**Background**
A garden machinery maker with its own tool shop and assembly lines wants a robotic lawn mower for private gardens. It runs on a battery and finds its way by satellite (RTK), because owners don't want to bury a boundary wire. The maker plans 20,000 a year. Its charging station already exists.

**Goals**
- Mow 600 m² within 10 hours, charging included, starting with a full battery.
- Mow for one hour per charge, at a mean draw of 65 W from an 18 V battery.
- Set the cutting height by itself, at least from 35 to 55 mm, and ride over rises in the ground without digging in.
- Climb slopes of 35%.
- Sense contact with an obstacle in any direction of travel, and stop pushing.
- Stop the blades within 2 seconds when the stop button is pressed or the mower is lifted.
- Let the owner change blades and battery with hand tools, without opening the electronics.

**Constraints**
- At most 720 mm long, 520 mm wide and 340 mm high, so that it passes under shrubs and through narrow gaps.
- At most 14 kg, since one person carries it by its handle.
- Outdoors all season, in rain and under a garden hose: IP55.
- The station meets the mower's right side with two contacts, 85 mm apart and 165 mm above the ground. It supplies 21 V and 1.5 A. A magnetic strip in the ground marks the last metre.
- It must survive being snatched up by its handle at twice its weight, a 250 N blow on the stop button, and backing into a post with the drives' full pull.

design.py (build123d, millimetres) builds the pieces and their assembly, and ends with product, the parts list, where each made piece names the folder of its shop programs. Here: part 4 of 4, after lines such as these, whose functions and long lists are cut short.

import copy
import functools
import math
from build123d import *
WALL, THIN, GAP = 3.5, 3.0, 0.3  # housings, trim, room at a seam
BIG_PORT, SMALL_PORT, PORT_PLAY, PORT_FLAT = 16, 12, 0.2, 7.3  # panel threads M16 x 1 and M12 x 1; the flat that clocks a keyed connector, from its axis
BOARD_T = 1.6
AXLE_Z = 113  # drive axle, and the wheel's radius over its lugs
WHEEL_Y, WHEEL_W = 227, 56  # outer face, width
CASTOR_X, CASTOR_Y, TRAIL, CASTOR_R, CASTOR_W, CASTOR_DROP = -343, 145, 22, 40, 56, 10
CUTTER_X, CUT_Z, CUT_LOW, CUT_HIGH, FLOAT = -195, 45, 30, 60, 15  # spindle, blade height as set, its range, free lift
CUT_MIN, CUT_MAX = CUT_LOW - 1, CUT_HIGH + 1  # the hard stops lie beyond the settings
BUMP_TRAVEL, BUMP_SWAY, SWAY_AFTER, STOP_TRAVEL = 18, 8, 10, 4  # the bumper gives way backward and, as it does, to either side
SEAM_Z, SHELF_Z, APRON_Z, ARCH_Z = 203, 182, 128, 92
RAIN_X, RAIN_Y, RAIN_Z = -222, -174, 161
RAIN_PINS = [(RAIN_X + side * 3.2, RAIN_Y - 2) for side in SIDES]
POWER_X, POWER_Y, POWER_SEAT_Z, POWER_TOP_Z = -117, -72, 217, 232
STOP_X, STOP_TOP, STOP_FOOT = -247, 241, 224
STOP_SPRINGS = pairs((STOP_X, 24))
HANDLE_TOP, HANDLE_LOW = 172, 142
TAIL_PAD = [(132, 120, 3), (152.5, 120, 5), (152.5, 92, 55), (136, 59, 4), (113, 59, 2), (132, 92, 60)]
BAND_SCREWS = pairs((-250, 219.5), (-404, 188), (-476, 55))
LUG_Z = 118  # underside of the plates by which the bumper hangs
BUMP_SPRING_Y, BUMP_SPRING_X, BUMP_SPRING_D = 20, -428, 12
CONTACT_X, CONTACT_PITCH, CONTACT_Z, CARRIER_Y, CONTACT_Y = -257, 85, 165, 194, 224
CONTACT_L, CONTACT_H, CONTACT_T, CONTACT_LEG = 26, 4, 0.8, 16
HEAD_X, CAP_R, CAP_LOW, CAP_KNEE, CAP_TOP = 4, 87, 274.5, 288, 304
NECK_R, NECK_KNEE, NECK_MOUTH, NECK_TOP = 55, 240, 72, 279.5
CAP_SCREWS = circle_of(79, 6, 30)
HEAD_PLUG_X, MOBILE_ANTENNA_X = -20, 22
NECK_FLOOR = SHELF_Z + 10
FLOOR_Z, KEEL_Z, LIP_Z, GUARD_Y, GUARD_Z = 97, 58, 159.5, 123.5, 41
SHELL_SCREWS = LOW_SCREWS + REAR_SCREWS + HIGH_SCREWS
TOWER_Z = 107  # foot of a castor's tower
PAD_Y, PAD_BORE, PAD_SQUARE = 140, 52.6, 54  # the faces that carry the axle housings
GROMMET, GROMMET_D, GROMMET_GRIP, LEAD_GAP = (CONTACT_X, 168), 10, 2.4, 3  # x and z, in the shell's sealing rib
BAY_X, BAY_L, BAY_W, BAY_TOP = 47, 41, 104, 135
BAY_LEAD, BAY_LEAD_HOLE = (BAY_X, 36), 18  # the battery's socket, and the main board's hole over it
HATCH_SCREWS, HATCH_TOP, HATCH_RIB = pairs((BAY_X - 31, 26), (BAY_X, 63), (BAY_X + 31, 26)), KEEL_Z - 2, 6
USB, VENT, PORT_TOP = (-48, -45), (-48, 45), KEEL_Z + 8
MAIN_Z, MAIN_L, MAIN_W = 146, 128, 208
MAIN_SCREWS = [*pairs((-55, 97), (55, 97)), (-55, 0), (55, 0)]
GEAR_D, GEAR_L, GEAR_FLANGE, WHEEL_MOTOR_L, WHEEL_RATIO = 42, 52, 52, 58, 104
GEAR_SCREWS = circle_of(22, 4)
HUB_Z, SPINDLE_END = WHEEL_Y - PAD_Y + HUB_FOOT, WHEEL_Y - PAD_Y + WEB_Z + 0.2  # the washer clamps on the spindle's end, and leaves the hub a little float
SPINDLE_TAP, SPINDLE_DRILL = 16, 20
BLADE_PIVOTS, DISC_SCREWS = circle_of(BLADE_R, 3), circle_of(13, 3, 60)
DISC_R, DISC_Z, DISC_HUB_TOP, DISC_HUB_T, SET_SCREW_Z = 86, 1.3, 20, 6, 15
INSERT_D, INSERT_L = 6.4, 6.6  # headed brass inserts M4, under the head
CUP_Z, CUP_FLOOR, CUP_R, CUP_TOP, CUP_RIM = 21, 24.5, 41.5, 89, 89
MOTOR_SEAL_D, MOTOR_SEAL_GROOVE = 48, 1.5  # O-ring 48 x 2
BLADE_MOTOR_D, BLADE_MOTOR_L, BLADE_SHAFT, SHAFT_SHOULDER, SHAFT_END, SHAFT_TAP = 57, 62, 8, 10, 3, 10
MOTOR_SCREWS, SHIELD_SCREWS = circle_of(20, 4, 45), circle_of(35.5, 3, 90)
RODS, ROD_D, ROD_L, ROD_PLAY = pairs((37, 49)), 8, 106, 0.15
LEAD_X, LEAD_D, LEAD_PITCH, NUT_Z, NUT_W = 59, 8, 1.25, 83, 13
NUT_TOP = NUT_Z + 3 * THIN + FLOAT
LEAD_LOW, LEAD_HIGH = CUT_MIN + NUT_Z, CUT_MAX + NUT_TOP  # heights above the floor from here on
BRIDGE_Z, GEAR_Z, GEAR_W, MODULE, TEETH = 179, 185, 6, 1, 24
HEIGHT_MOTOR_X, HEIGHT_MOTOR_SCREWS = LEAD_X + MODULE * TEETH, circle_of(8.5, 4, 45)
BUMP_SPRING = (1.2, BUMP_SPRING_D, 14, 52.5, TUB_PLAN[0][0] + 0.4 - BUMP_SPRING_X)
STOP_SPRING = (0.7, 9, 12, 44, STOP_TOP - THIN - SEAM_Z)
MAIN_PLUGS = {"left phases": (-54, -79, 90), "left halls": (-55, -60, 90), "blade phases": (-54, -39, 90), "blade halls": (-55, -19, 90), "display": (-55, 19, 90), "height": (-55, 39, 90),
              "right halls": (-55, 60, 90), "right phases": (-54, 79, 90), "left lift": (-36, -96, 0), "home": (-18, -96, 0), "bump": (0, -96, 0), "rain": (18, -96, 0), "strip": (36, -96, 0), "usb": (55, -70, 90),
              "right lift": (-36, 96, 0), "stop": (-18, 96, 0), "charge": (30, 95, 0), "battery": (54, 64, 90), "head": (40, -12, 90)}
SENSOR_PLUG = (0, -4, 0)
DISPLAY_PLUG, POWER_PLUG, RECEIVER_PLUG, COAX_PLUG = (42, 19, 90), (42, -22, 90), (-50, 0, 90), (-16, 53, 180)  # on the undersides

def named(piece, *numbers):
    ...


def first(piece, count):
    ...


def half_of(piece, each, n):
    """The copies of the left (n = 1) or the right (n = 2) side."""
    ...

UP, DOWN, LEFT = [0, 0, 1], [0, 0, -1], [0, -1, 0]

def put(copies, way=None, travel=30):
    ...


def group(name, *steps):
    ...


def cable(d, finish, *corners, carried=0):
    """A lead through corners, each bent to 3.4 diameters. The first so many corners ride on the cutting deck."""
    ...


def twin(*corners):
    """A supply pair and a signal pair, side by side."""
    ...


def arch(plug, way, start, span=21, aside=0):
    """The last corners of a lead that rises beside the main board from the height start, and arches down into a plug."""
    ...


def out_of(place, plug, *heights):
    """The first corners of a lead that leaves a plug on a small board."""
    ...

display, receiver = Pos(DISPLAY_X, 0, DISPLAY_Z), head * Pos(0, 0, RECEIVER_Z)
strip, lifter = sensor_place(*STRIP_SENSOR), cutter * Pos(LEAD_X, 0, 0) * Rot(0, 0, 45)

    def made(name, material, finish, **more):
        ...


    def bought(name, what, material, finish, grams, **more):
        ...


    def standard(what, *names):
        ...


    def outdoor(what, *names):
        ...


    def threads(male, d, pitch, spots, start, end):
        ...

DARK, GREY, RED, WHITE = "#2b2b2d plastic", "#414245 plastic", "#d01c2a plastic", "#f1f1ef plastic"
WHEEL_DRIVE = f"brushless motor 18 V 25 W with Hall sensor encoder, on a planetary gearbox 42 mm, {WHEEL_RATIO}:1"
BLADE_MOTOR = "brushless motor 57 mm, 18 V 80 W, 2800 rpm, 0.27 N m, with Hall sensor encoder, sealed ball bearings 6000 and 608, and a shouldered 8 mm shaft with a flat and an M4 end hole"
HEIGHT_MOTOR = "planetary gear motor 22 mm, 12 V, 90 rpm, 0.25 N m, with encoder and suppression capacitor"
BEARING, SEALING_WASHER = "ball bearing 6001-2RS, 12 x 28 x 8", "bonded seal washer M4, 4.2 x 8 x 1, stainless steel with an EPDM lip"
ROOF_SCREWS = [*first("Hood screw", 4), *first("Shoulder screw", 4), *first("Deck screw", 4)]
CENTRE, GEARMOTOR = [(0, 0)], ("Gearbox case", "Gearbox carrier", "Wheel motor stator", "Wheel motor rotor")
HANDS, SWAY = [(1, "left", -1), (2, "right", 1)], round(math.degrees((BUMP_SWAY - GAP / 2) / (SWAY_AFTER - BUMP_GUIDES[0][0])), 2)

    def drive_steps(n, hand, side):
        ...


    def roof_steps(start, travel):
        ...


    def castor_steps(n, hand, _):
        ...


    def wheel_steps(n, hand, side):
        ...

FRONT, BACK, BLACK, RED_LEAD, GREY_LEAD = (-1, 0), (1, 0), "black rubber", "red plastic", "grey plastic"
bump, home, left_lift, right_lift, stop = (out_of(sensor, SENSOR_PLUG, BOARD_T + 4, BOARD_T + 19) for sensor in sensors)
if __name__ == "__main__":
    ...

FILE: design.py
    motor_end, motor_top = PAD_Y - GEAR_L - WHEEL_MOTOR_L, CUT_Z + CUP_FLOOR + BLADE_MOTOR_L

    def wheel_leads(hand, side):
        return [cable(3.4, BLACK, (-9, side * (motor_end + 1), 106), (-9, side * 15, 106), (-40, side * 15, 106), *arch(f"{hand} phases", FRONT, 108, 24)),
                cable(3, GREY_LEAD, (-9, side * (motor_end + 1), 120), (-9, side * 17, 120), (-40, side * 17, 120), *arch(f"{hand} halls", FRONT, 122))]

    def blade_lead(d, finish, plug, x, y, z, span):
        """Up from the motor, in a loop that follows the deck, and behind the fences to the board."""
        return cable(d, finish, (x, -15, motor_top - 1), (x, -15, 165), (x, -55, 165), (x, y, 165), (x, y, z), (-100 - d, y, z), (-100 - d, -62, z), *arch(plug, FRONT, 128, span), carried=3)

    def battery_lead(dx, finish):
        """From the socket's back, up through the board, and over into its plug."""
        x, y, _ = MAIN_PLUGS["battery"]
        return cable(2, finish, (BAY_X + dx, BAY_LEAD[1], BAY_TOP + WALL + 5), (BAY_X + dx, BAY_LEAD[1], 170), (x + dx, y + dx, 170), (x + dx, y + dx, MAIN_Z + BOARD_T + 4))

    def charge_lead(side, finish):
        """Through the lid's apron and grommet, with slack to lift the lid and unplug it."""
        x, z, low = CONTACT_X + side * CONTACT_PITCH / 2, GROMMET[1] - side * LEAD_GAP / 2, 132 - side * 1.3
        return cable(1.8, finish, (x, CONTACT_Y - CONTACT_LEG + 1, CONTACT_Z + 1.6), (x, 187.5, CONTACT_Z + 1.6), (CONTACT_X, 187.5, z), (CONTACT_X, 121, z), (-225, 121, low), (-112, 121, low),
                     (-80, 122, low + 20), *arch("charge", (0, 1), low + 20, 27, -side * 1.25))

    def rain_lead(side):
        (x, y), z, low = RAIN_PINS[side > 0], GROMMET[1] - side * LEAD_GAP / 2, 132 - side
        return cable(1.8, GREY_LEAD, (x, y, RAIN_Z - 9.5), (x, y, low + 8), (-226 + side, -153, low + 8), (-226 + side, -153, z), (CONTACT_X, -153, z), (CONTACT_X, -116, z), (-235, -116, low), (-112, -116, low),
                     (-80, -119, low + 20), *arch("rain", (0, -1), low + 20, 26, side))

    product = {
        "name": "RTK robotic lawn mower",
        "yearly": 20000,
        "pieces": {
            **made("Tub", "ASA", DARK), **made("Upper shell", "ASA", DARK), **made("Main gasket", "silicone", "black rubber"),
            **made("Hood", "ASA", WHITE), **made("Shoulder cover", "ASA", GREY), **made("Rear deck", "ASA", RED),
            **made("Left fender", "ASA", GREY), **made("Right fender", "ASA", GREY), **made("Handle cover", "ASA", DARK),
            **made("Left rear bumper", "PP-GF30", DARK), **made("Right rear bumper", "PP-GF30", DARK), **made("Skirt frame", "PP", DARK), **made("Bumper band", "PP", RED),
            **made("Bumper spring", "stainless steel 304", "stainless steel"), **made("Stop spring", "stainless steel 304", "stainless steel"),
            **made("Contact carrier", "ASA", RED), **made("Charging contact", "brass C260", "nickel"),
            **made("Stop button", "ASA", RED), **made("Power key", "TPE", GREY), **made("Keypad", "rubber EPDM", "black rubber"), **made("Display window", "PC", "clear"),
            **made("Battery hatch", "ASA", DARK), **made("Hatch seal", "foam", "black foam"), **made("Battery pad", "foam", "black foam"),
            **made("Antenna neck", "ASA", DARK), **made("Antenna cap", "ASA", WHITE),
            **made("Main board", "FR4", "green"), **made("Display board", "FR4", "green"), **made("Sensor board", "FR4", "green"), **made("Receiver board", "FR4", "green"),
            **made("Strip board", "FR4", "green"),
            **made("Axle housing", "aluminium A380", "aluminium"), **made("Wheel hub", "sintered stainless steel", "steel"),
            **made("Wheel spindle", "stainless steel 303", "stainless steel", threads=threads(False, 6, 1, CENTRE, SPINDLE_END, SPINDLE_END - SPINDLE_TAP)),
            **made("Wheel body", "PP-GF30", DARK), **made("Tread", "TPE", RED), **made("Wheel cover", "PP", DARK),
            **made("Castor stem", "stainless steel 304", "stainless steel"), **made("Castor half", "PA6", DARK),
            **made("Motor cup", "PA6-GF30", DARK), **made("Height bridge", "PA6-GF30", DARK), **made("Height gear", "acetal (POM)", WHITE),
            **made("Gear cover", "PA6-GF30", DARK), **made("Deck bellows", "rubber EPDM", "black rubber"),
            **made("Lead screw", "stainless steel 303", "stainless steel", threads=threads(True, LEAD_D, LEAD_PITCH, CENTRE, LEAD_LOW, LEAD_HIGH - 0.4)),
            **made("Lift nut", "acetal (POM)", WHITE, threads=threads(False, LEAD_D, LEAD_PITCH, CENTRE, NUT_Z, NUT_TOP)),
            **made("Blade shield", "PP", DARK), **made("Blade disc", "PA6-GF30", DARK), **made("Disc hub", "aluminium 6061-T6", "aluminium"), **made("Blade", "stainless steel 420", "steel"),

            **standard("TAPPING 4.2x16", "Shell screw", "Hood screw", "Shoulder screw", "Deck screw", "Handle screw", "Band screw", "Guide screw", "Hatch screw", "Housing screw", "Bridge screw"),
            **standard("TAPPING 4.2x13", "Fender screw", "Rear bumper screw", "Head lock screw", "Shield screw"),
            **standard("TAPPING 2.9x9.5", "Carrier screw", "Display screw", "Sensor screw", "Strip screw", "Board screw", "Cap screw", "Receiver screw", "Magnet screw"),
            **outdoor("ISO4762 M4x12 with thread lock", "Gearbox screw", "Blade motor screw"), **outdoor("ISO7380 M4x10 with thread lock", "Castor screw", "Disc screw", "Hub end screw"),
            **outdoor("ISO7380 M6x16 with thread lock", "Wheel screw"), **outdoor("ISO4026 M4x6 with thread lock", "Hub set screw"), **outdoor("ISO4026 M4x4 with thread lock", "Collar screw"),
            **standard("ISO4762 M2.5x6", "Height motor screw"), **bought("Hub washer", "heavy washer M4, DIN 7349, 12 x 1.6, stainless steel", "stainless steel 304", "stainless steel", 1.2),
            **bought("Blade insert", "headed heat-set threaded insert M4, knurled, 6.4 x 6.6, brass", "brass", "brass", 1.3, threads=threads(False, 4, 0.7, CENTRE, 0, INSERT_L + 1)),
            **bought("Collar clamp", "stepless ear clamp 103 x 5, stainless steel", "stainless steel 304", "stainless steel", 8),
            **bought("Cup clamp", "stepless ear clamp 87 x 5, stainless steel", "stainless steel 304", "stainless steel", 7),
            **standard("MAGNET 6x3", "Stop magnet", "Home magnet"), **bought("Bumper magnet", "ring magnet 14 x 3.2 x 4, NdFeB, magnetised along, nickel plated", "neodymium", "nickel", 4.4),
            **bought("Bearing outer ring", BEARING, "bearing steel 100Cr6", "steel", 15), **bought("Bearing inner ring", BEARING, "bearing steel 100Cr6", "steel", 7),
            **bought("Socket nut", "thin panel nut M16x1, hexagon 19, 2.5 thick, brass", "brass", "nickel", 2.6, threads=threads(False, BIG_PORT, 1, CENTRE, 0, 2.5)),
            **bought("Panel nut", "thin panel nut M12x1, hexagon 14, 2 thick, brass", "brass", "nickel", 1.1, threads=threads(False, SMALL_PORT, 1, CENTRE, 0, 2)),
            **standard(f"ORING {GEAR_FLANGE}x2", "Housing seal"), **standard(f"ORING {2 * NECK_MOUTH - 2}x2", "Cap seal"), **standard(f"ORING {MOTOR_SEAL_D}x2", "Motor seal"),
            **bought("Roof washer", SEALING_WASHER, "stainless steel 304", "stainless steel", 0.2), **bought("Gearbox washer", SEALING_WASHER, "stainless steel 304", "stainless steel", 0.2),
            **bought("Guide washer", "large or penny washer M4, 30 x 1.5, stainless steel", "stainless steel 304", "stainless steel", 8.2),
            **bought("Wheel washer", "large or penny washer M6, 30 x 1.5, stainless steel", "stainless steel 304", "stainless steel", 8),
            **bought("Lock washer", "spring lock washer M6, DIN 7980, square section, 6.1 x 9.9 x 1.6", "spring steel", "zinc steel", 0.6),
            **bought("Blade screw", "mower blade shoulder screw 6 x 1.6, M4, with thread lock", "stainless steel 304", "stainless steel", 2.4, threads=threads(True, 4, 0.7, CENTRE, DISC_Z, DISC_Z + 7.5)),
            **bought("Lip seal", "rotary shaft seal 12 x 22 x 7, type A, nbr", "rubber", "black rubber", 4.1),
            **bought("Grommet", "split sealing rubber grommet for two leads, for a 10 mm hole, 2.5 mm panel, EPDM", "rubber EPDM", "black rubber", 0.7),

            **bought("Castor bush", "flanged plain bush 8 x 10 x 10, flange 15, acetal, for a 10 H7 seat", "acetal (POM)", "dark grey plastic", 0.55),
            **bought("Ball bush", "linear ball bush 8 x 15 x 45, long, 431 N", "bearing steel", "ground steel", 31),
            **bought("Guide rod", f"hardened and ground shaft {ROD_D} h6 x {ROD_L}, stainless steel", "stainless steel 420", "steel", 41),
            **bought("Set collar", "set collar DIN 705 A 8 x 16 x 8, stainless steel", "stainless steel 304", "stainless steel", 9,
                     threads=[{"male": False, "d": 4, "pitch": 0.7, "from": [8, 0, 4], "to": [4, 0, 4]}]),
            **bought("Hub cap", "push-on cap nut for a plain 8 mm shaft, 16 x 6.3, stainless steel", "stainless steel 304", "stainless steel", 1.5),
            **bought("Lift magnet", "ring magnet 14 x 4.2 x 4, NdFeB, nickel plated", "neodymium", "nickel", 4.2),
            **bought("Gearbox case", WHEEL_DRIVE, "steel", "steel", 270, threads=threads(False, 4, 0.7, GEAR_SCREWS, 0, -8.5)),
            **bought("Gearbox carrier", WHEEL_DRIVE, "steel", "blackened steel", 150),
            **bought("Wheel motor stator", WHEEL_DRIVE, "steel and copper", "zinc steel", 330), **bought("Wheel motor rotor", WHEEL_DRIVE, "steel", "steel", 110),
            **bought("Blade motor stator", BLADE_MOTOR, "aluminium, steel and copper", "aluminium", 520, threads=threads(False, 4, 0.7, MOTOR_SCREWS, CUP_FLOOR, CUP_FLOOR + 9.5)),
            **bought("Blade motor rotor", BLADE_MOTOR, "steel", "steel", 190, threads=threads(False, 4, 0.7, CENTRE, SHAFT_END, SHAFT_END + SHAFT_TAP)),
            **bought("Height motor", HEIGHT_MOTOR, "steel and zinc", "steel", 88, threads=threads(False, 2.5, 0.45, HEIGHT_MOTOR_SCREWS, 0, -4)),
            **bought("Height motor shaft", HEIGHT_MOTOR, "steel C45", "steel", 2),
            **bought("Battery", "lithium-ion battery pack 20 V 4 Ah (18 V nominal, 72 Wh), with protection board and thermistor", "cells in a plastic case", "black plastic", 660),
            **bought("Battery socket", "sealed battery socket M16 with a flat, 3 poles, 15 A, keyed, with a funnel and floating contacts", "PA6", "black plastic", 5, threads=threads(True, BIG_PORT, 1, CENTRE, -WALL, 5.5)),
            **bought("Head socket", "sealed panel socket M16 with a flat, 4 poles, 2 A, keyed, with a funnel and floating contacts", "PA6", "black plastic", 6, threads=threads(True, BIG_PORT, 1, CENTRE, 0, -12)),
            **bought("Head plug", "sealed panel plug M16 with a flat, 4 poles, 2 A, keyed", "PA6", "black plastic", 6, threads=threads(True, BIG_PORT, 1, CENTRE, 0, -6.3)),
            **bought("USB socket", "sealed USB-C panel socket M16 with rubber cap", "PA6", "black rubber", 6, threads=threads(True, BIG_PORT, 1, CENTRE, 0, 16)),
            **bought("Vent", "pressure vent M12 with PTFE membrane, IP67", "PA6", "black plastic", 2, threads=threads(True, SMALL_PORT, 1, CENTRE, 0, 12)),
            **bought("Power switch", "sealed push switch 12 mm, IP67, 24 V 0.5 A", "PA6", "black plastic", 4, threads=threads(True, SMALL_PORT, 1, CENTRE, 0, -12)),
            **bought("Rain pin", "rain sensor electrode pin 2.5 x 16, stainless steel", "stainless steel 316", "stainless steel", 0.8),
            **bought("LCD", "LCD module 128 x 64 with backlight, 3.3 V", "glass", "#cfd6d2 plastic", 22),
            **bought("Light pipe", "light pipe 3 x 22", "PC", "clear", 0.2),
            **bought("Satellite antenna", "active GNSS stacked patch antenna, L1 and L2, 62 mm, with SAW filters and a 28 dB amplifier, 3.3 V 20 mA", "ceramic", "#d9d2c0 plastic", 105),
            **bought("Mobile antenna", "4G adhesive flex antenna 70 x 16", "PET", "black plastic", 2),
        },
        "bodies": {
            "chassis": ["Tub-1"],
            **{f"{hand} wheel": [f"{piece}-{n}" for piece in ("Wheel body", "Tread", "Wheel cover", "Wheel hub", "Wheel washer", "Lock washer", "Wheel screw", "Wheel spindle", "Gearbox carrier")]
               + half_of("Bearing inner ring", 2, n) for n, hand, _ in HANDS},
            **{f"{hand} rotor": [f"Wheel motor rotor-{n}"] for n, hand, _ in HANDS},
            **{f"{hand} castor": [f"{piece}-{n}" for piece in ("Castor stem", "Hub cap", "Lift magnet", "Castor screw")] + half_of("Set collar", 2, n) + half_of("Collar screw", 2, n) for n, hand, _ in HANDS},
            **{f"{hand} castor wheel": half_of("Castor half", 2, n) for n, hand, _ in HANDS},
            "bumper": ["Skirt frame-1", "Bumper band-1", "Bumper magnet-1", "Magnet screw-1", *first("Band screw", len(BAND_SCREWS))],
            "stop button": ["Stop button-1", "Stop magnet-1"],
            "height pinion": ["Height motor shaft-1", "Height gear-1"],
            "lead screw": ["Lead screw-1", "Height gear-2"],
            "lift nut": ["Lift nut-1", "Home magnet-1"],
            "deck": ["Motor cup-1", "Cup clamp-1", "Blade motor stator-1", "Blade shield-1", "Motor seal-1", *first("Ball bush", 2), *first("Blade motor screw", 4), *first("Shield screw", 3)],
            "disc": ["Blade motor rotor-1", "Disc hub-1", "Hub set screw-1", "Hub washer-1", "Hub end screw-1", "Blade disc-1", *first("Disc screw", 3), *first("Blade screw", 3), *first("Blade insert", 3)],
            **{f"blade {n}": [f"Blade-{n}"] for n in (1, 2, 3)},
        },
        "joins": [
            *([f"Tread-{n}", f"Wheel body-{n}", "overmould"] for n in (1, 2)), *([f"Wheel cover-{n}", f"Tread-{n}", "snap"] for n in (1, 2)),
            *([f"Bearing inner ring-{k}", f"Wheel spindle-{(k + 1) // 2}", "press"] for k in range(1, 5)), *([f"Lip seal-{n}", f"Axle housing-{n}", "press"] for n in (1, 2)),
            *([*half_of("Castor half", 2, n), "weld"] for n in (1, 2)), *([f"Hub cap-{n}", f"Castor stem-{n}", "press"] for n in (1, 2)),
            *([copy_name, "Tub-1", "press"] for copy_name in first("Castor bush", 4)),  # the collar and the magnet keep them from creeping out
            *(["Deck bellows-1", copy_name, "clamp"] for copy_name in ("Tub-1", "Collar clamp-1", "Motor cup-1", "Cup clamp-1")),
            *([copy_name, "Blade disc-1", "press"] for copy_name in first("Blade insert", 3)),
            *([copy_name, "Upper shell-1", "snap"] for copy_name in first("Grommet", 2)),
            *([copy_name, "Motor cup-1", "glue"] for copy_name in first("Ball bush", 2)),
            # What passes a wall into the wet is potted
            *([copy_name, "Upper shell-1", "glue"] for copy_name in first("Rain pin", 2)),
            *([copy_name, "Contact carrier-1", "glue"] for copy_name in first("Charging contact", 2)), *([copy_name, "Antenna cap-1", "glue"] for copy_name in first("Light pipe", 3)),
            ["Home magnet-1", "Lift nut-1", "press"], ["Stop magnet-1", "Stop button-1", "glue"], ["Power key-1", "Rear deck-1", "glue"],
            ["Height gear-1", "Height motor shaft-1", "press"], ["Height gear-2", "Lead screw-1", "press"],  # a light press: their flats take the torque, and the cover keeps them on
            ["Keypad-1", "Upper shell-1", "glue"], ["Display window-1", "Upper shell-1", "glue"], ["LCD-1", "Display board-1", "solder"], ["Satellite antenna-1", "Receiver board-1", "solder"],
            ["Mobile antenna-1", "Antenna neck-1", "glue"], ["Battery pad-1", "Tub-1", "glue"], ["Hatch seal-1", "Battery hatch-1", "glue"],
        ],
        "joints": [
            *({"name": f"{hand} wheel", "type": "hinge", "on": "chassis", "moves": f"{hand} wheel", "at": [0, side * (WHEEL_Y - WHEEL_W / 2), AXLE_Z], "axis": [0, -1, 0]} for _, hand, side in HANDS),
            *({"name": f"{hand} rotor", "type": "hinge", "on": "chassis", "moves": f"{hand} rotor", "at": [0, side * (PAD_Y - GEAR_L - WHEEL_MOTOR_L / 2), AXLE_Z], "axis": [0, -1, 0]} for _, hand, side in HANDS),
            *({"name": f"{hand} castor", "type": "turn-slide", "on": "chassis", "moves": f"{hand} castor", "at": [CASTOR_X, side * CASTOR_Y, TOWER_Z], "axis": UP,
               "range": {"slide": [-CASTOR_DROP, 0], "turn": [-180, 180]}, "lifted": True, "holds_by": "load"} for _, hand, side in HANDS),  # they swivel without end
            *({"name": f"{hand} castor wheel", "type": "hinge", "on": f"{hand} castor", "moves": f"{hand} castor wheel", "at": [CASTOR_X + TRAIL, side * CASTOR_Y, CASTOR_R], "axis": [0, -1, 0]}
              for _, hand, side in HANDS),
            {"name": "cutting height", "type": "slide", "on": "chassis", "moves": "lift nut", "at": [CUTTER_X + LEAD_X, 0, CUT_Z + NUT_Z], "axis": UP, "range": [CUT_MIN - CUT_Z, CUT_MAX - CUT_Z]},
            {"name": "lead screw", "type": "hinge", "on": "chassis", "moves": "lead screw", "at": [CUTTER_X + LEAD_X, 0, LEAD_HIGH], "axis": UP},
            {"name": "height pinion", "type": "hinge", "on": "chassis", "moves": "height pinion", "at": [CUTTER_X + HEIGHT_MOTOR_X, 0, BRIDGE_Z], "axis": UP},
            {"name": "deck float", "type": "slide", "on": "lift nut", "moves": "deck", "at": [CUTTER_X + RODS[0][0], 0, CUT_Z + CUP_TOP], "axis": UP, "range": [0, FLOAT], "holds_by": "load"},
            {"name": "cutting spindle", "type": "hinge", "on": "deck", "moves": "disc", "at": [CUTTER_X, 0, CUT_Z + CUP_FLOOR], "axis": UP},
            *({"name": f"blade {n}", "type": "hinge", "on": "disc", "moves": f"blade {n}", "at": [CUTTER_X + x, y, CUT_Z], "axis": UP} for n, (x, y) in enumerate(BLADE_PIVOTS, 1)),
            {"name": "bumper float", "type": "turn-slide", "on": "chassis", "moves": "bumper", "at": [0, 0, LUG_Z], "axis": [1, 0, 0], "about": UP,
             "range": {"slide": [0, BUMP_TRAVEL], "turn": [-SWAY, SWAY]}, "after": {"bumper float.slide": SWAY_AFTER}},
            {"name": "stop button", "type": "slide", "on": "chassis", "moves": "stop button", "at": [STOP_X, 0, STOP_FOOT], "axis": UP, "range": [-STOP_TRAVEL, 0]},
        ],
        "stops": [
            {"joint": "cutting height", "at": CUT_MIN - CUT_Z, "between": ["Lift nut-1", "Tub-1"]}, {"joint": "cutting height", "at": CUT_MAX - CUT_Z, "between": ["Lift nut-1", "Height bridge-1"]},
            *({"joint": "deck float", "at": end, "between": ["Motor cup-1", "Lift nut-1"]} for end in (0, FLOAT)),
            *({"joint": "bumper float.slide", "at": end, "between": ["Skirt frame-1", "Tub-1"]} for end in (0, BUMP_TRAVEL)),
            {"joint": "stop button", "at": 0, "between": ["Stop button-1", "Shoulder cover-1"]}, {"joint": "stop button", "at": -STOP_TRAVEL, "between": ["Stop button-1", "Upper shell-1"]},
            *({"joint": f"{hand} castor.slide", "at": 0, "between": [f"Set collar-{2 * n}", f"Castor bush-{2 * n - 1}"]} for n, hand, _ in HANDS),
            *({"joint": f"{hand} castor.slide", "at": -CASTOR_DROP, "between": [f"Lift magnet-{n}", f"Castor bush-{2 * n}"]} for n, hand, _ in HANDS),
        ],
        "couples": [
            *({"follows": f"{hand} rotor", "drive": f"{hand} wheel", "ratio": WHEEL_RATIO, "between": [f"Wheel motor rotor-{n}", f"Gearbox carrier-{n}"], "unit": True} for n, hand, _ in HANDS),
            {"follows": "lead screw", "drive": "cutting height", "ratio": -360 / LEAD_PITCH, "between": ["Lead screw-1", "Lift nut-1"]},
            {"follows": "height pinion", "drive": "lead screw", "ratio": -1, "between": ["Height gear-1", "Height gear-2"]},
        ],
        "drives": [
            *({"joint": f"{hand} wheel", "by": [f"Wheel motor stator-{n}", f"Wheel motor rotor-{n}"], "rated": 3.5, "peak": 6, "speed": 240, "brake": False} for n, hand, _ in HANDS),
            {"joint": "cutting spindle", "by": ["Blade motor stator-1", "Blade motor rotor-1"], "rated": 0.2, "peak": 0.4, "speed": 2800 * 6, "brake": False},
            {"joint": "cutting height", "by": ["Height motor-1", "Height motor shaft-1"], "rated": 50, "peak": 100, "speed": 1.8, "brake": False},
        ],
        "rolls": {"along": [-1, 0, 0], "wheels": [*([f"{hand} wheel", f"Tread-{n}"] for n, hand, _ in HANDS), *([f"{hand} castor wheel", *half_of("Castor half", 2, n)] for n, hand, _ in HANDS)]},
        "slings": [["Deck bellows-1", "chassis", "deck"]],
        "springs": [
            *({"copy": f"Bumper spring-{n}", "from": ["bumper", [BUMP_SPRING_X, side * BUMP_SPRING_Y, LUG_Z + WALL + 0.3 + BUMP_SPRING_D / 2]],
               "to": ["chassis", [BUMP_SPRING_X + BUMP_SPRING[4], side * BUMP_SPRING_Y, LUG_Z + WALL + 0.3 + BUMP_SPRING_D / 2]]} for n, _, side in HANDS),
            *({"copy": f"Stop spring-{n}", "from": ["chassis", [x, y, SEAM_Z]], "to": ["stop button", [x, y, SEAM_Z + STOP_SPRING[4]]]} for n, (x, y) in enumerate(STOP_SPRINGS, 1)),
        ],
        # Rails. VBAT: 18 V from the battery through a 10 A fuse, 8 A at most. VON: VBAT behind the power switch, or the station's 21 V, so that a mower with a flat battery starts and charges.
        # +12V: step-down from VON, 2 A, for the gate drivers, the height motor and the head (0.9 A while its modem sends). +5V: step-down, 1 A, for the motors' Hall sensors. +3V3: 0.3 A, for the logic.
        # Wheel motors (3 A peak) and blade motor (8 A peak, never together with theirs): a three-phase bridge each on VBAT; leads "phases" and "halls".
        # BRAKE: a second processor reads the second channels of the stop button and of the other sensors, and a tilt sensor of its own. When it lets this line go, buffers cut the first processor off
        # from all four drivers at once, and resistors short the windings: the disc stops in about a second, and the wheels stay braked.
        # Height motor (limited to 0.4 A) and its encoder: an H bridge; lead "height". Sensor boards: two analogue channels each; leads "bump", "home", "left lift", "right lift", "stop".
        # Magnetometer for the station's strip: I2C; lead "strip". Rain pins: an analogue input; lead "rain". Charging contacts: 21 V, 1.5 A, through a diode and a switch; lead "charge".
        # Keys, LCD and power switch: lead "display". Head: a serial line; lead "head".
        # The leads are drawn without their plugs, and the mass is without leads
        "cables": [
            *(battery_lead(dx, finish) for dx, finish in ((-3, RED_LEAD), (0, GREY_LEAD), (3, BLACK))),
            *(lead for _, hand, side in HANDS for lead in wheel_leads(hand, side)),
            blade_lead(3.4, BLACK, "blade phases", CUTTER_X + 10, -114, 104, 24), blade_lead(3, GREY_LEAD, "blade halls", CUTTER_X + 16, -114, 110, 21),
            cable(3, BLACK, (CUTTER_X + HEIGHT_MOTOR_X, 9, BRIDGE_Z - 59), (CUTTER_X + HEIGHT_MOTOR_X, 24, BRIDGE_Z - 59), *arch("height", FRONT, BRIDGE_Z - 59)),
            *twin(*bump, (-340, -95, 122), (-315, -121, 114), (-110, -121, 114), (-75, -115, 140), *arch("bump", (0, -1), 140)),
            *twin(*home, (-98, -44, 140), (-90, -100, 144), (-78, -115, 144), *arch("home", (0, -1), 144)),
            *twin(*out_of(strip, SENSOR_PLUG, BOARD_T + 4, BOARD_T + 19), (-305, -116, 119), (-112, -116, 119), (-78, -115, 137.5), *arch("strip", (0, -1), 137.5)),
            *twin(*left_lift, (-295, -121, 124), (-116, -121, 124), (-80, -115, 148), *arch("left lift", (0, -1), 148)),
            *twin(*right_lift, (-295, 121, 124), (-116, 121, 124), (-80, 115, 148), *arch("right lift", (0, 1), 148)),
            *twin(*stop, (-251, 115, 176), (-251, 115, 118), (-112, 115, 118), (-78, 115, 144), *arch("stop", (0, 1), 144)),
            *twin(*out_of(display, DISPLAY_PLUG, -4, -17), (-122, 82, 196), (-122, 82, 134), (-94, 82, 134), (-94, 30, 134), *arch("display", FRONT, 134, 22)),  # long enough to lift the lid and unplug it
            *(cable(1.4, finish, *(spot + (dx, 0) for spot in out_of(display, POWER_PLUG, -4, -21)), (POWER_X + dx, POWER_Y, 192), (POWER_X + dx, POWER_Y, POWER_SEAT_Z - 15))
              for dx, finish in ((-1, RED_LEAD), (1, BLACK))),
            cable(3, BLACK, (*USB, KEEL_Z + 15), (*USB, 85), (-20, -70, 85), *arch("usb", BACK, 85)),
            cable(2.2, BLACK, (HEAD_X + HEAD_PLUG_X, 0, SHELF_Z - 11), (HEAD_X + HEAD_PLUG_X, 0, 162), (HEAD_X + HEAD_PLUG_X, -60, 164), (16, -60, 169), (16, -12, 169), *arch("head", FRONT, 0, 20)[2:]),
            cable(3, BLACK, *out_of(receiver, RECEIVER_PLUG, -4, -22), (HEAD_X + HEAD_PLUG_X, 0, 225), (HEAD_X + HEAD_PLUG_X, 0, NECK_FLOOR + WALL + 8)),
            cable(1.2, GREY_LEAD, *out_of(receiver, COAX_PLUG, -1, -9), (HEAD_X + MOBILE_ANTENNA_X, 25, 215), (HEAD_X + MOBILE_ANTENNA_X, 25, NECK_FLOOR + WALL + 0.5)),
            charge_lead(-1, RED_LEAD), charge_lead(1, BLACK), rain_lead(-1), rain_lead(1),
        ],
        "order": [
            put("Tub-1"), put(["Battery socket-1", "USB socket-1", "Vent-1"], DOWN, 90), put([*first("Socket nut", 2), "Panel nut-1"], UP, 100), put(first("Guide rod", 2), UP, 90),
            put(named("Sensor board", 1, 2), UP, 70), put(first("Sensor screw", 4), UP, 70), put("Strip board-1", UP, 70), put(first("Strip screw", 2), UP, 70),
            group("lifter", put("Lift nut-1"), put("Home magnet-1", UP, 30), put("Lead screw-1", DOWN, 70)),
            group("cutter", put("Motor cup-1"), put(first("Ball bush", 2), UP, 50), put("Cup clamp-1", DOWN, 70), put("Deck bellows-1", DOWN, 80), put("Collar clamp-1", DOWN, 60), put("Motor seal-1", UP, 80),
                  put(["Blade motor stator-1", "Blade motor rotor-1"], UP, 90), put(first("Blade motor screw", 4), DOWN, 30), put("Disc hub-1", DOWN, 25), put("Hub washer-1", DOWN, 20),
                  put("Hub end screw-1", DOWN, 20), put("Hub set screw-1", [1, 0, 0], 40), put("@lifter", [1, 0, 0], 30)),
            put("@cutter", UP, 140),
            group("bridge", put("Height bridge-1"), put(["Height motor-1", "Height motor shaft-1"], DOWN, 30), put(first("Height motor screw", 4), UP, 20), put("Height gear-1", UP, 20)),
            put("@bridge", UP, 80), put("Height gear-2", UP, 20), put("Gear cover-1", UP, 20), put(first("Bridge screw", 2), UP, 30),
            *(step for hand in HANDS for step in drive_steps(*hand)),
            put("Main board-1", UP, 30), put(first("Board screw", len(MAIN_SCREWS)), UP, 30), put("Main gasket-1", UP, 20),
            group("display", put("Display board-1"), put("LCD-1", UP, 20)),
            group("stop button", put("Stop button-1"), put("Stop magnet-1", DOWN, 20)),
            group("contacts", put("Contact carrier-1"), put(first("Charging contact", 2), [0, 1, 0], 25)),
            group("rear deck", put("Rear deck-1"), put("Power key-1", DOWN, 60)),
            *(group(f"roof screw {k}", put(screw), put(f"Roof washer-{k}", UP, 20)) for k, screw in enumerate(ROOF_SCREWS, 1)),  # the washer's lip keeps it on its screw
            group("lid", put("Upper shell-1"), put(["Head socket-1", "Power switch-1", *first("Rain pin", 2)], UP, 40), put(["Socket nut-3", "Panel nut-2"], DOWN, 130),
                  put("Display window-1", UP, 20), put("Keypad-1", UP, 20),
                  put("@display", DOWN, 130), put(first("Display screw", 4), DOWN, 130), put(named("Sensor board", 3, 4, 5), DOWN, 110), put(named("Sensor screw", *range(5, 11)), DOWN, 110),
                  put("@contacts", [0, 1, 0], 40), put(first("Carrier screw", 2), UP, 60), put(first("Stop spring", 2), UP, 40), put("@stop button", UP, 40),
                  put("Grommet-1", [0, 1, 0], 20), put("Grommet-2", LEFT, 20),
                  put("Shoulder cover-1", UP, 50), *roof_steps(5, 130), put("Hood-1", UP, 100), *roof_steps(1, 110),
                  put("@rear deck", UP, 60), *roof_steps(9, 130), put(["Left fender-1", "Right fender-1"], UP, 60), put(first("Fender screw", 4), UP, 70)),
            put("@lid", UP, 110), put(first("Shell screw", len(SHELL_SCREWS)), DOWN, 120), put("Handle cover-1", UP, 30), put(first("Handle screw", 4), DOWN, 40),
            *(step for hand in HANDS for step in castor_steps(*hand)),
            group("bumper", put("Skirt frame-1"), put("Bumper magnet-1", UP, 20), put("Magnet screw-1", UP, 20),
                  put("Bumper band-1", DOWN, 60), put(first("Band screw", len(BAND_SCREWS)), DOWN, 70), put(first("Bumper spring", 2), UP, 20)),
            put("@bumper", DOWN, 140), put(first("Guide washer", 4), DOWN, 120), put(first("Guide screw", 4), DOWN, 120),
            *(step for hand in HANDS for step in wheel_steps(*hand)),
            put("Blade shield-1", DOWN, 80), put(first("Shield screw", 3), DOWN, 40),
            group("disc", put("Blade disc-1"), put(first("Blade insert", 3), UP, 20), put(first("Blade", 3), DOWN, 20), put(first("Blade screw", 3), DOWN, 20)),
            put("@disc", DOWN, 60), put(first("Disc screw", 3), DOWN, 30),
            put("Battery pad-1", DOWN, 90), put("Battery-1", DOWN, 90), group("hatch", put("Battery hatch-1"), put("Hatch seal-1", UP, 20)), put("@hatch", DOWN, 20), put(first("Hatch screw", len(HATCH_SCREWS)), DOWN, 30),
            group("receiver", put("Receiver board-1"), put("Satellite antenna-1", UP, 20)),
            group("cap", put("Antenna cap-1"), put(first("Light pipe", 3), UP, 30)),
            group("head", put("Antenna neck-1"), put(["Head plug-1", "Mobile antenna-1"], UP, 110), put("Socket nut-4", DOWN, 20), put("@receiver", UP, 30), put(first("Receiver screw", 4), UP, 30),
                  put("Cap seal-1", UP, 20), put("@cap", UP, 30), put(first("Cap screw", len(CAP_SCREWS)), DOWN, 20)),
            put("@head", UP, 60), put("Head lock screw-1", [1, 0, 0], 40),
        ],
        "show": [
            {"move": {"cutting height": CUT_HIGH - CUT_Z}, "seconds": 0.6},
            {"move": {"cutting height": CUT_LOW - CUT_Z, "cutting spindle": 720}, "seconds": 1},
            {"move": {"roll": 450, "cutting spindle": 3600}, "seconds": 2.2, "steady": True},
            {"move": {"bumper float.slide": BUMP_TRAVEL, "deck float": FLOAT, "cutting spindle": 3960}, "seconds": 0.4},
            {"move": {"roll": 350, "bumper float.slide": 0, "deck float": 0, "left castor.turn": 180, "right castor.turn": -180, "cutting spindle": 4680}, "seconds": 0.8},
            {"move": {"roll": 100, "cutting spindle": 5760}, "seconds": 1},
            {"move": {"stop button": -STOP_TRAVEL}, "seconds": 0.3},
        ],
        # Loads: the mower carried by its handle at twice its weight, a blow on the stop button, and the wheels' peak pull backward against a post
        "spec": {"size": [647, 470, None], "grams": 12000, "volts": 18, "watts": 65, "run_hours": 1, "ip": 55, "use": "outdoor, wet", "rpm": 2800,
                 "loads": [{"on": "Tub-1", "newtons": 240, "way": UP, "at": [145, 0, HANDLE_LOW]}, {"joint": "stop button", "newtons": 250},
                           {"on": "Left rear bumper-1", "newtons": 106, "way": [-1, 0, 0], "at": [TAIL_PAD[1][0], -WHEEL_Y + WHEEL_W / 2, 105]}]},
    }
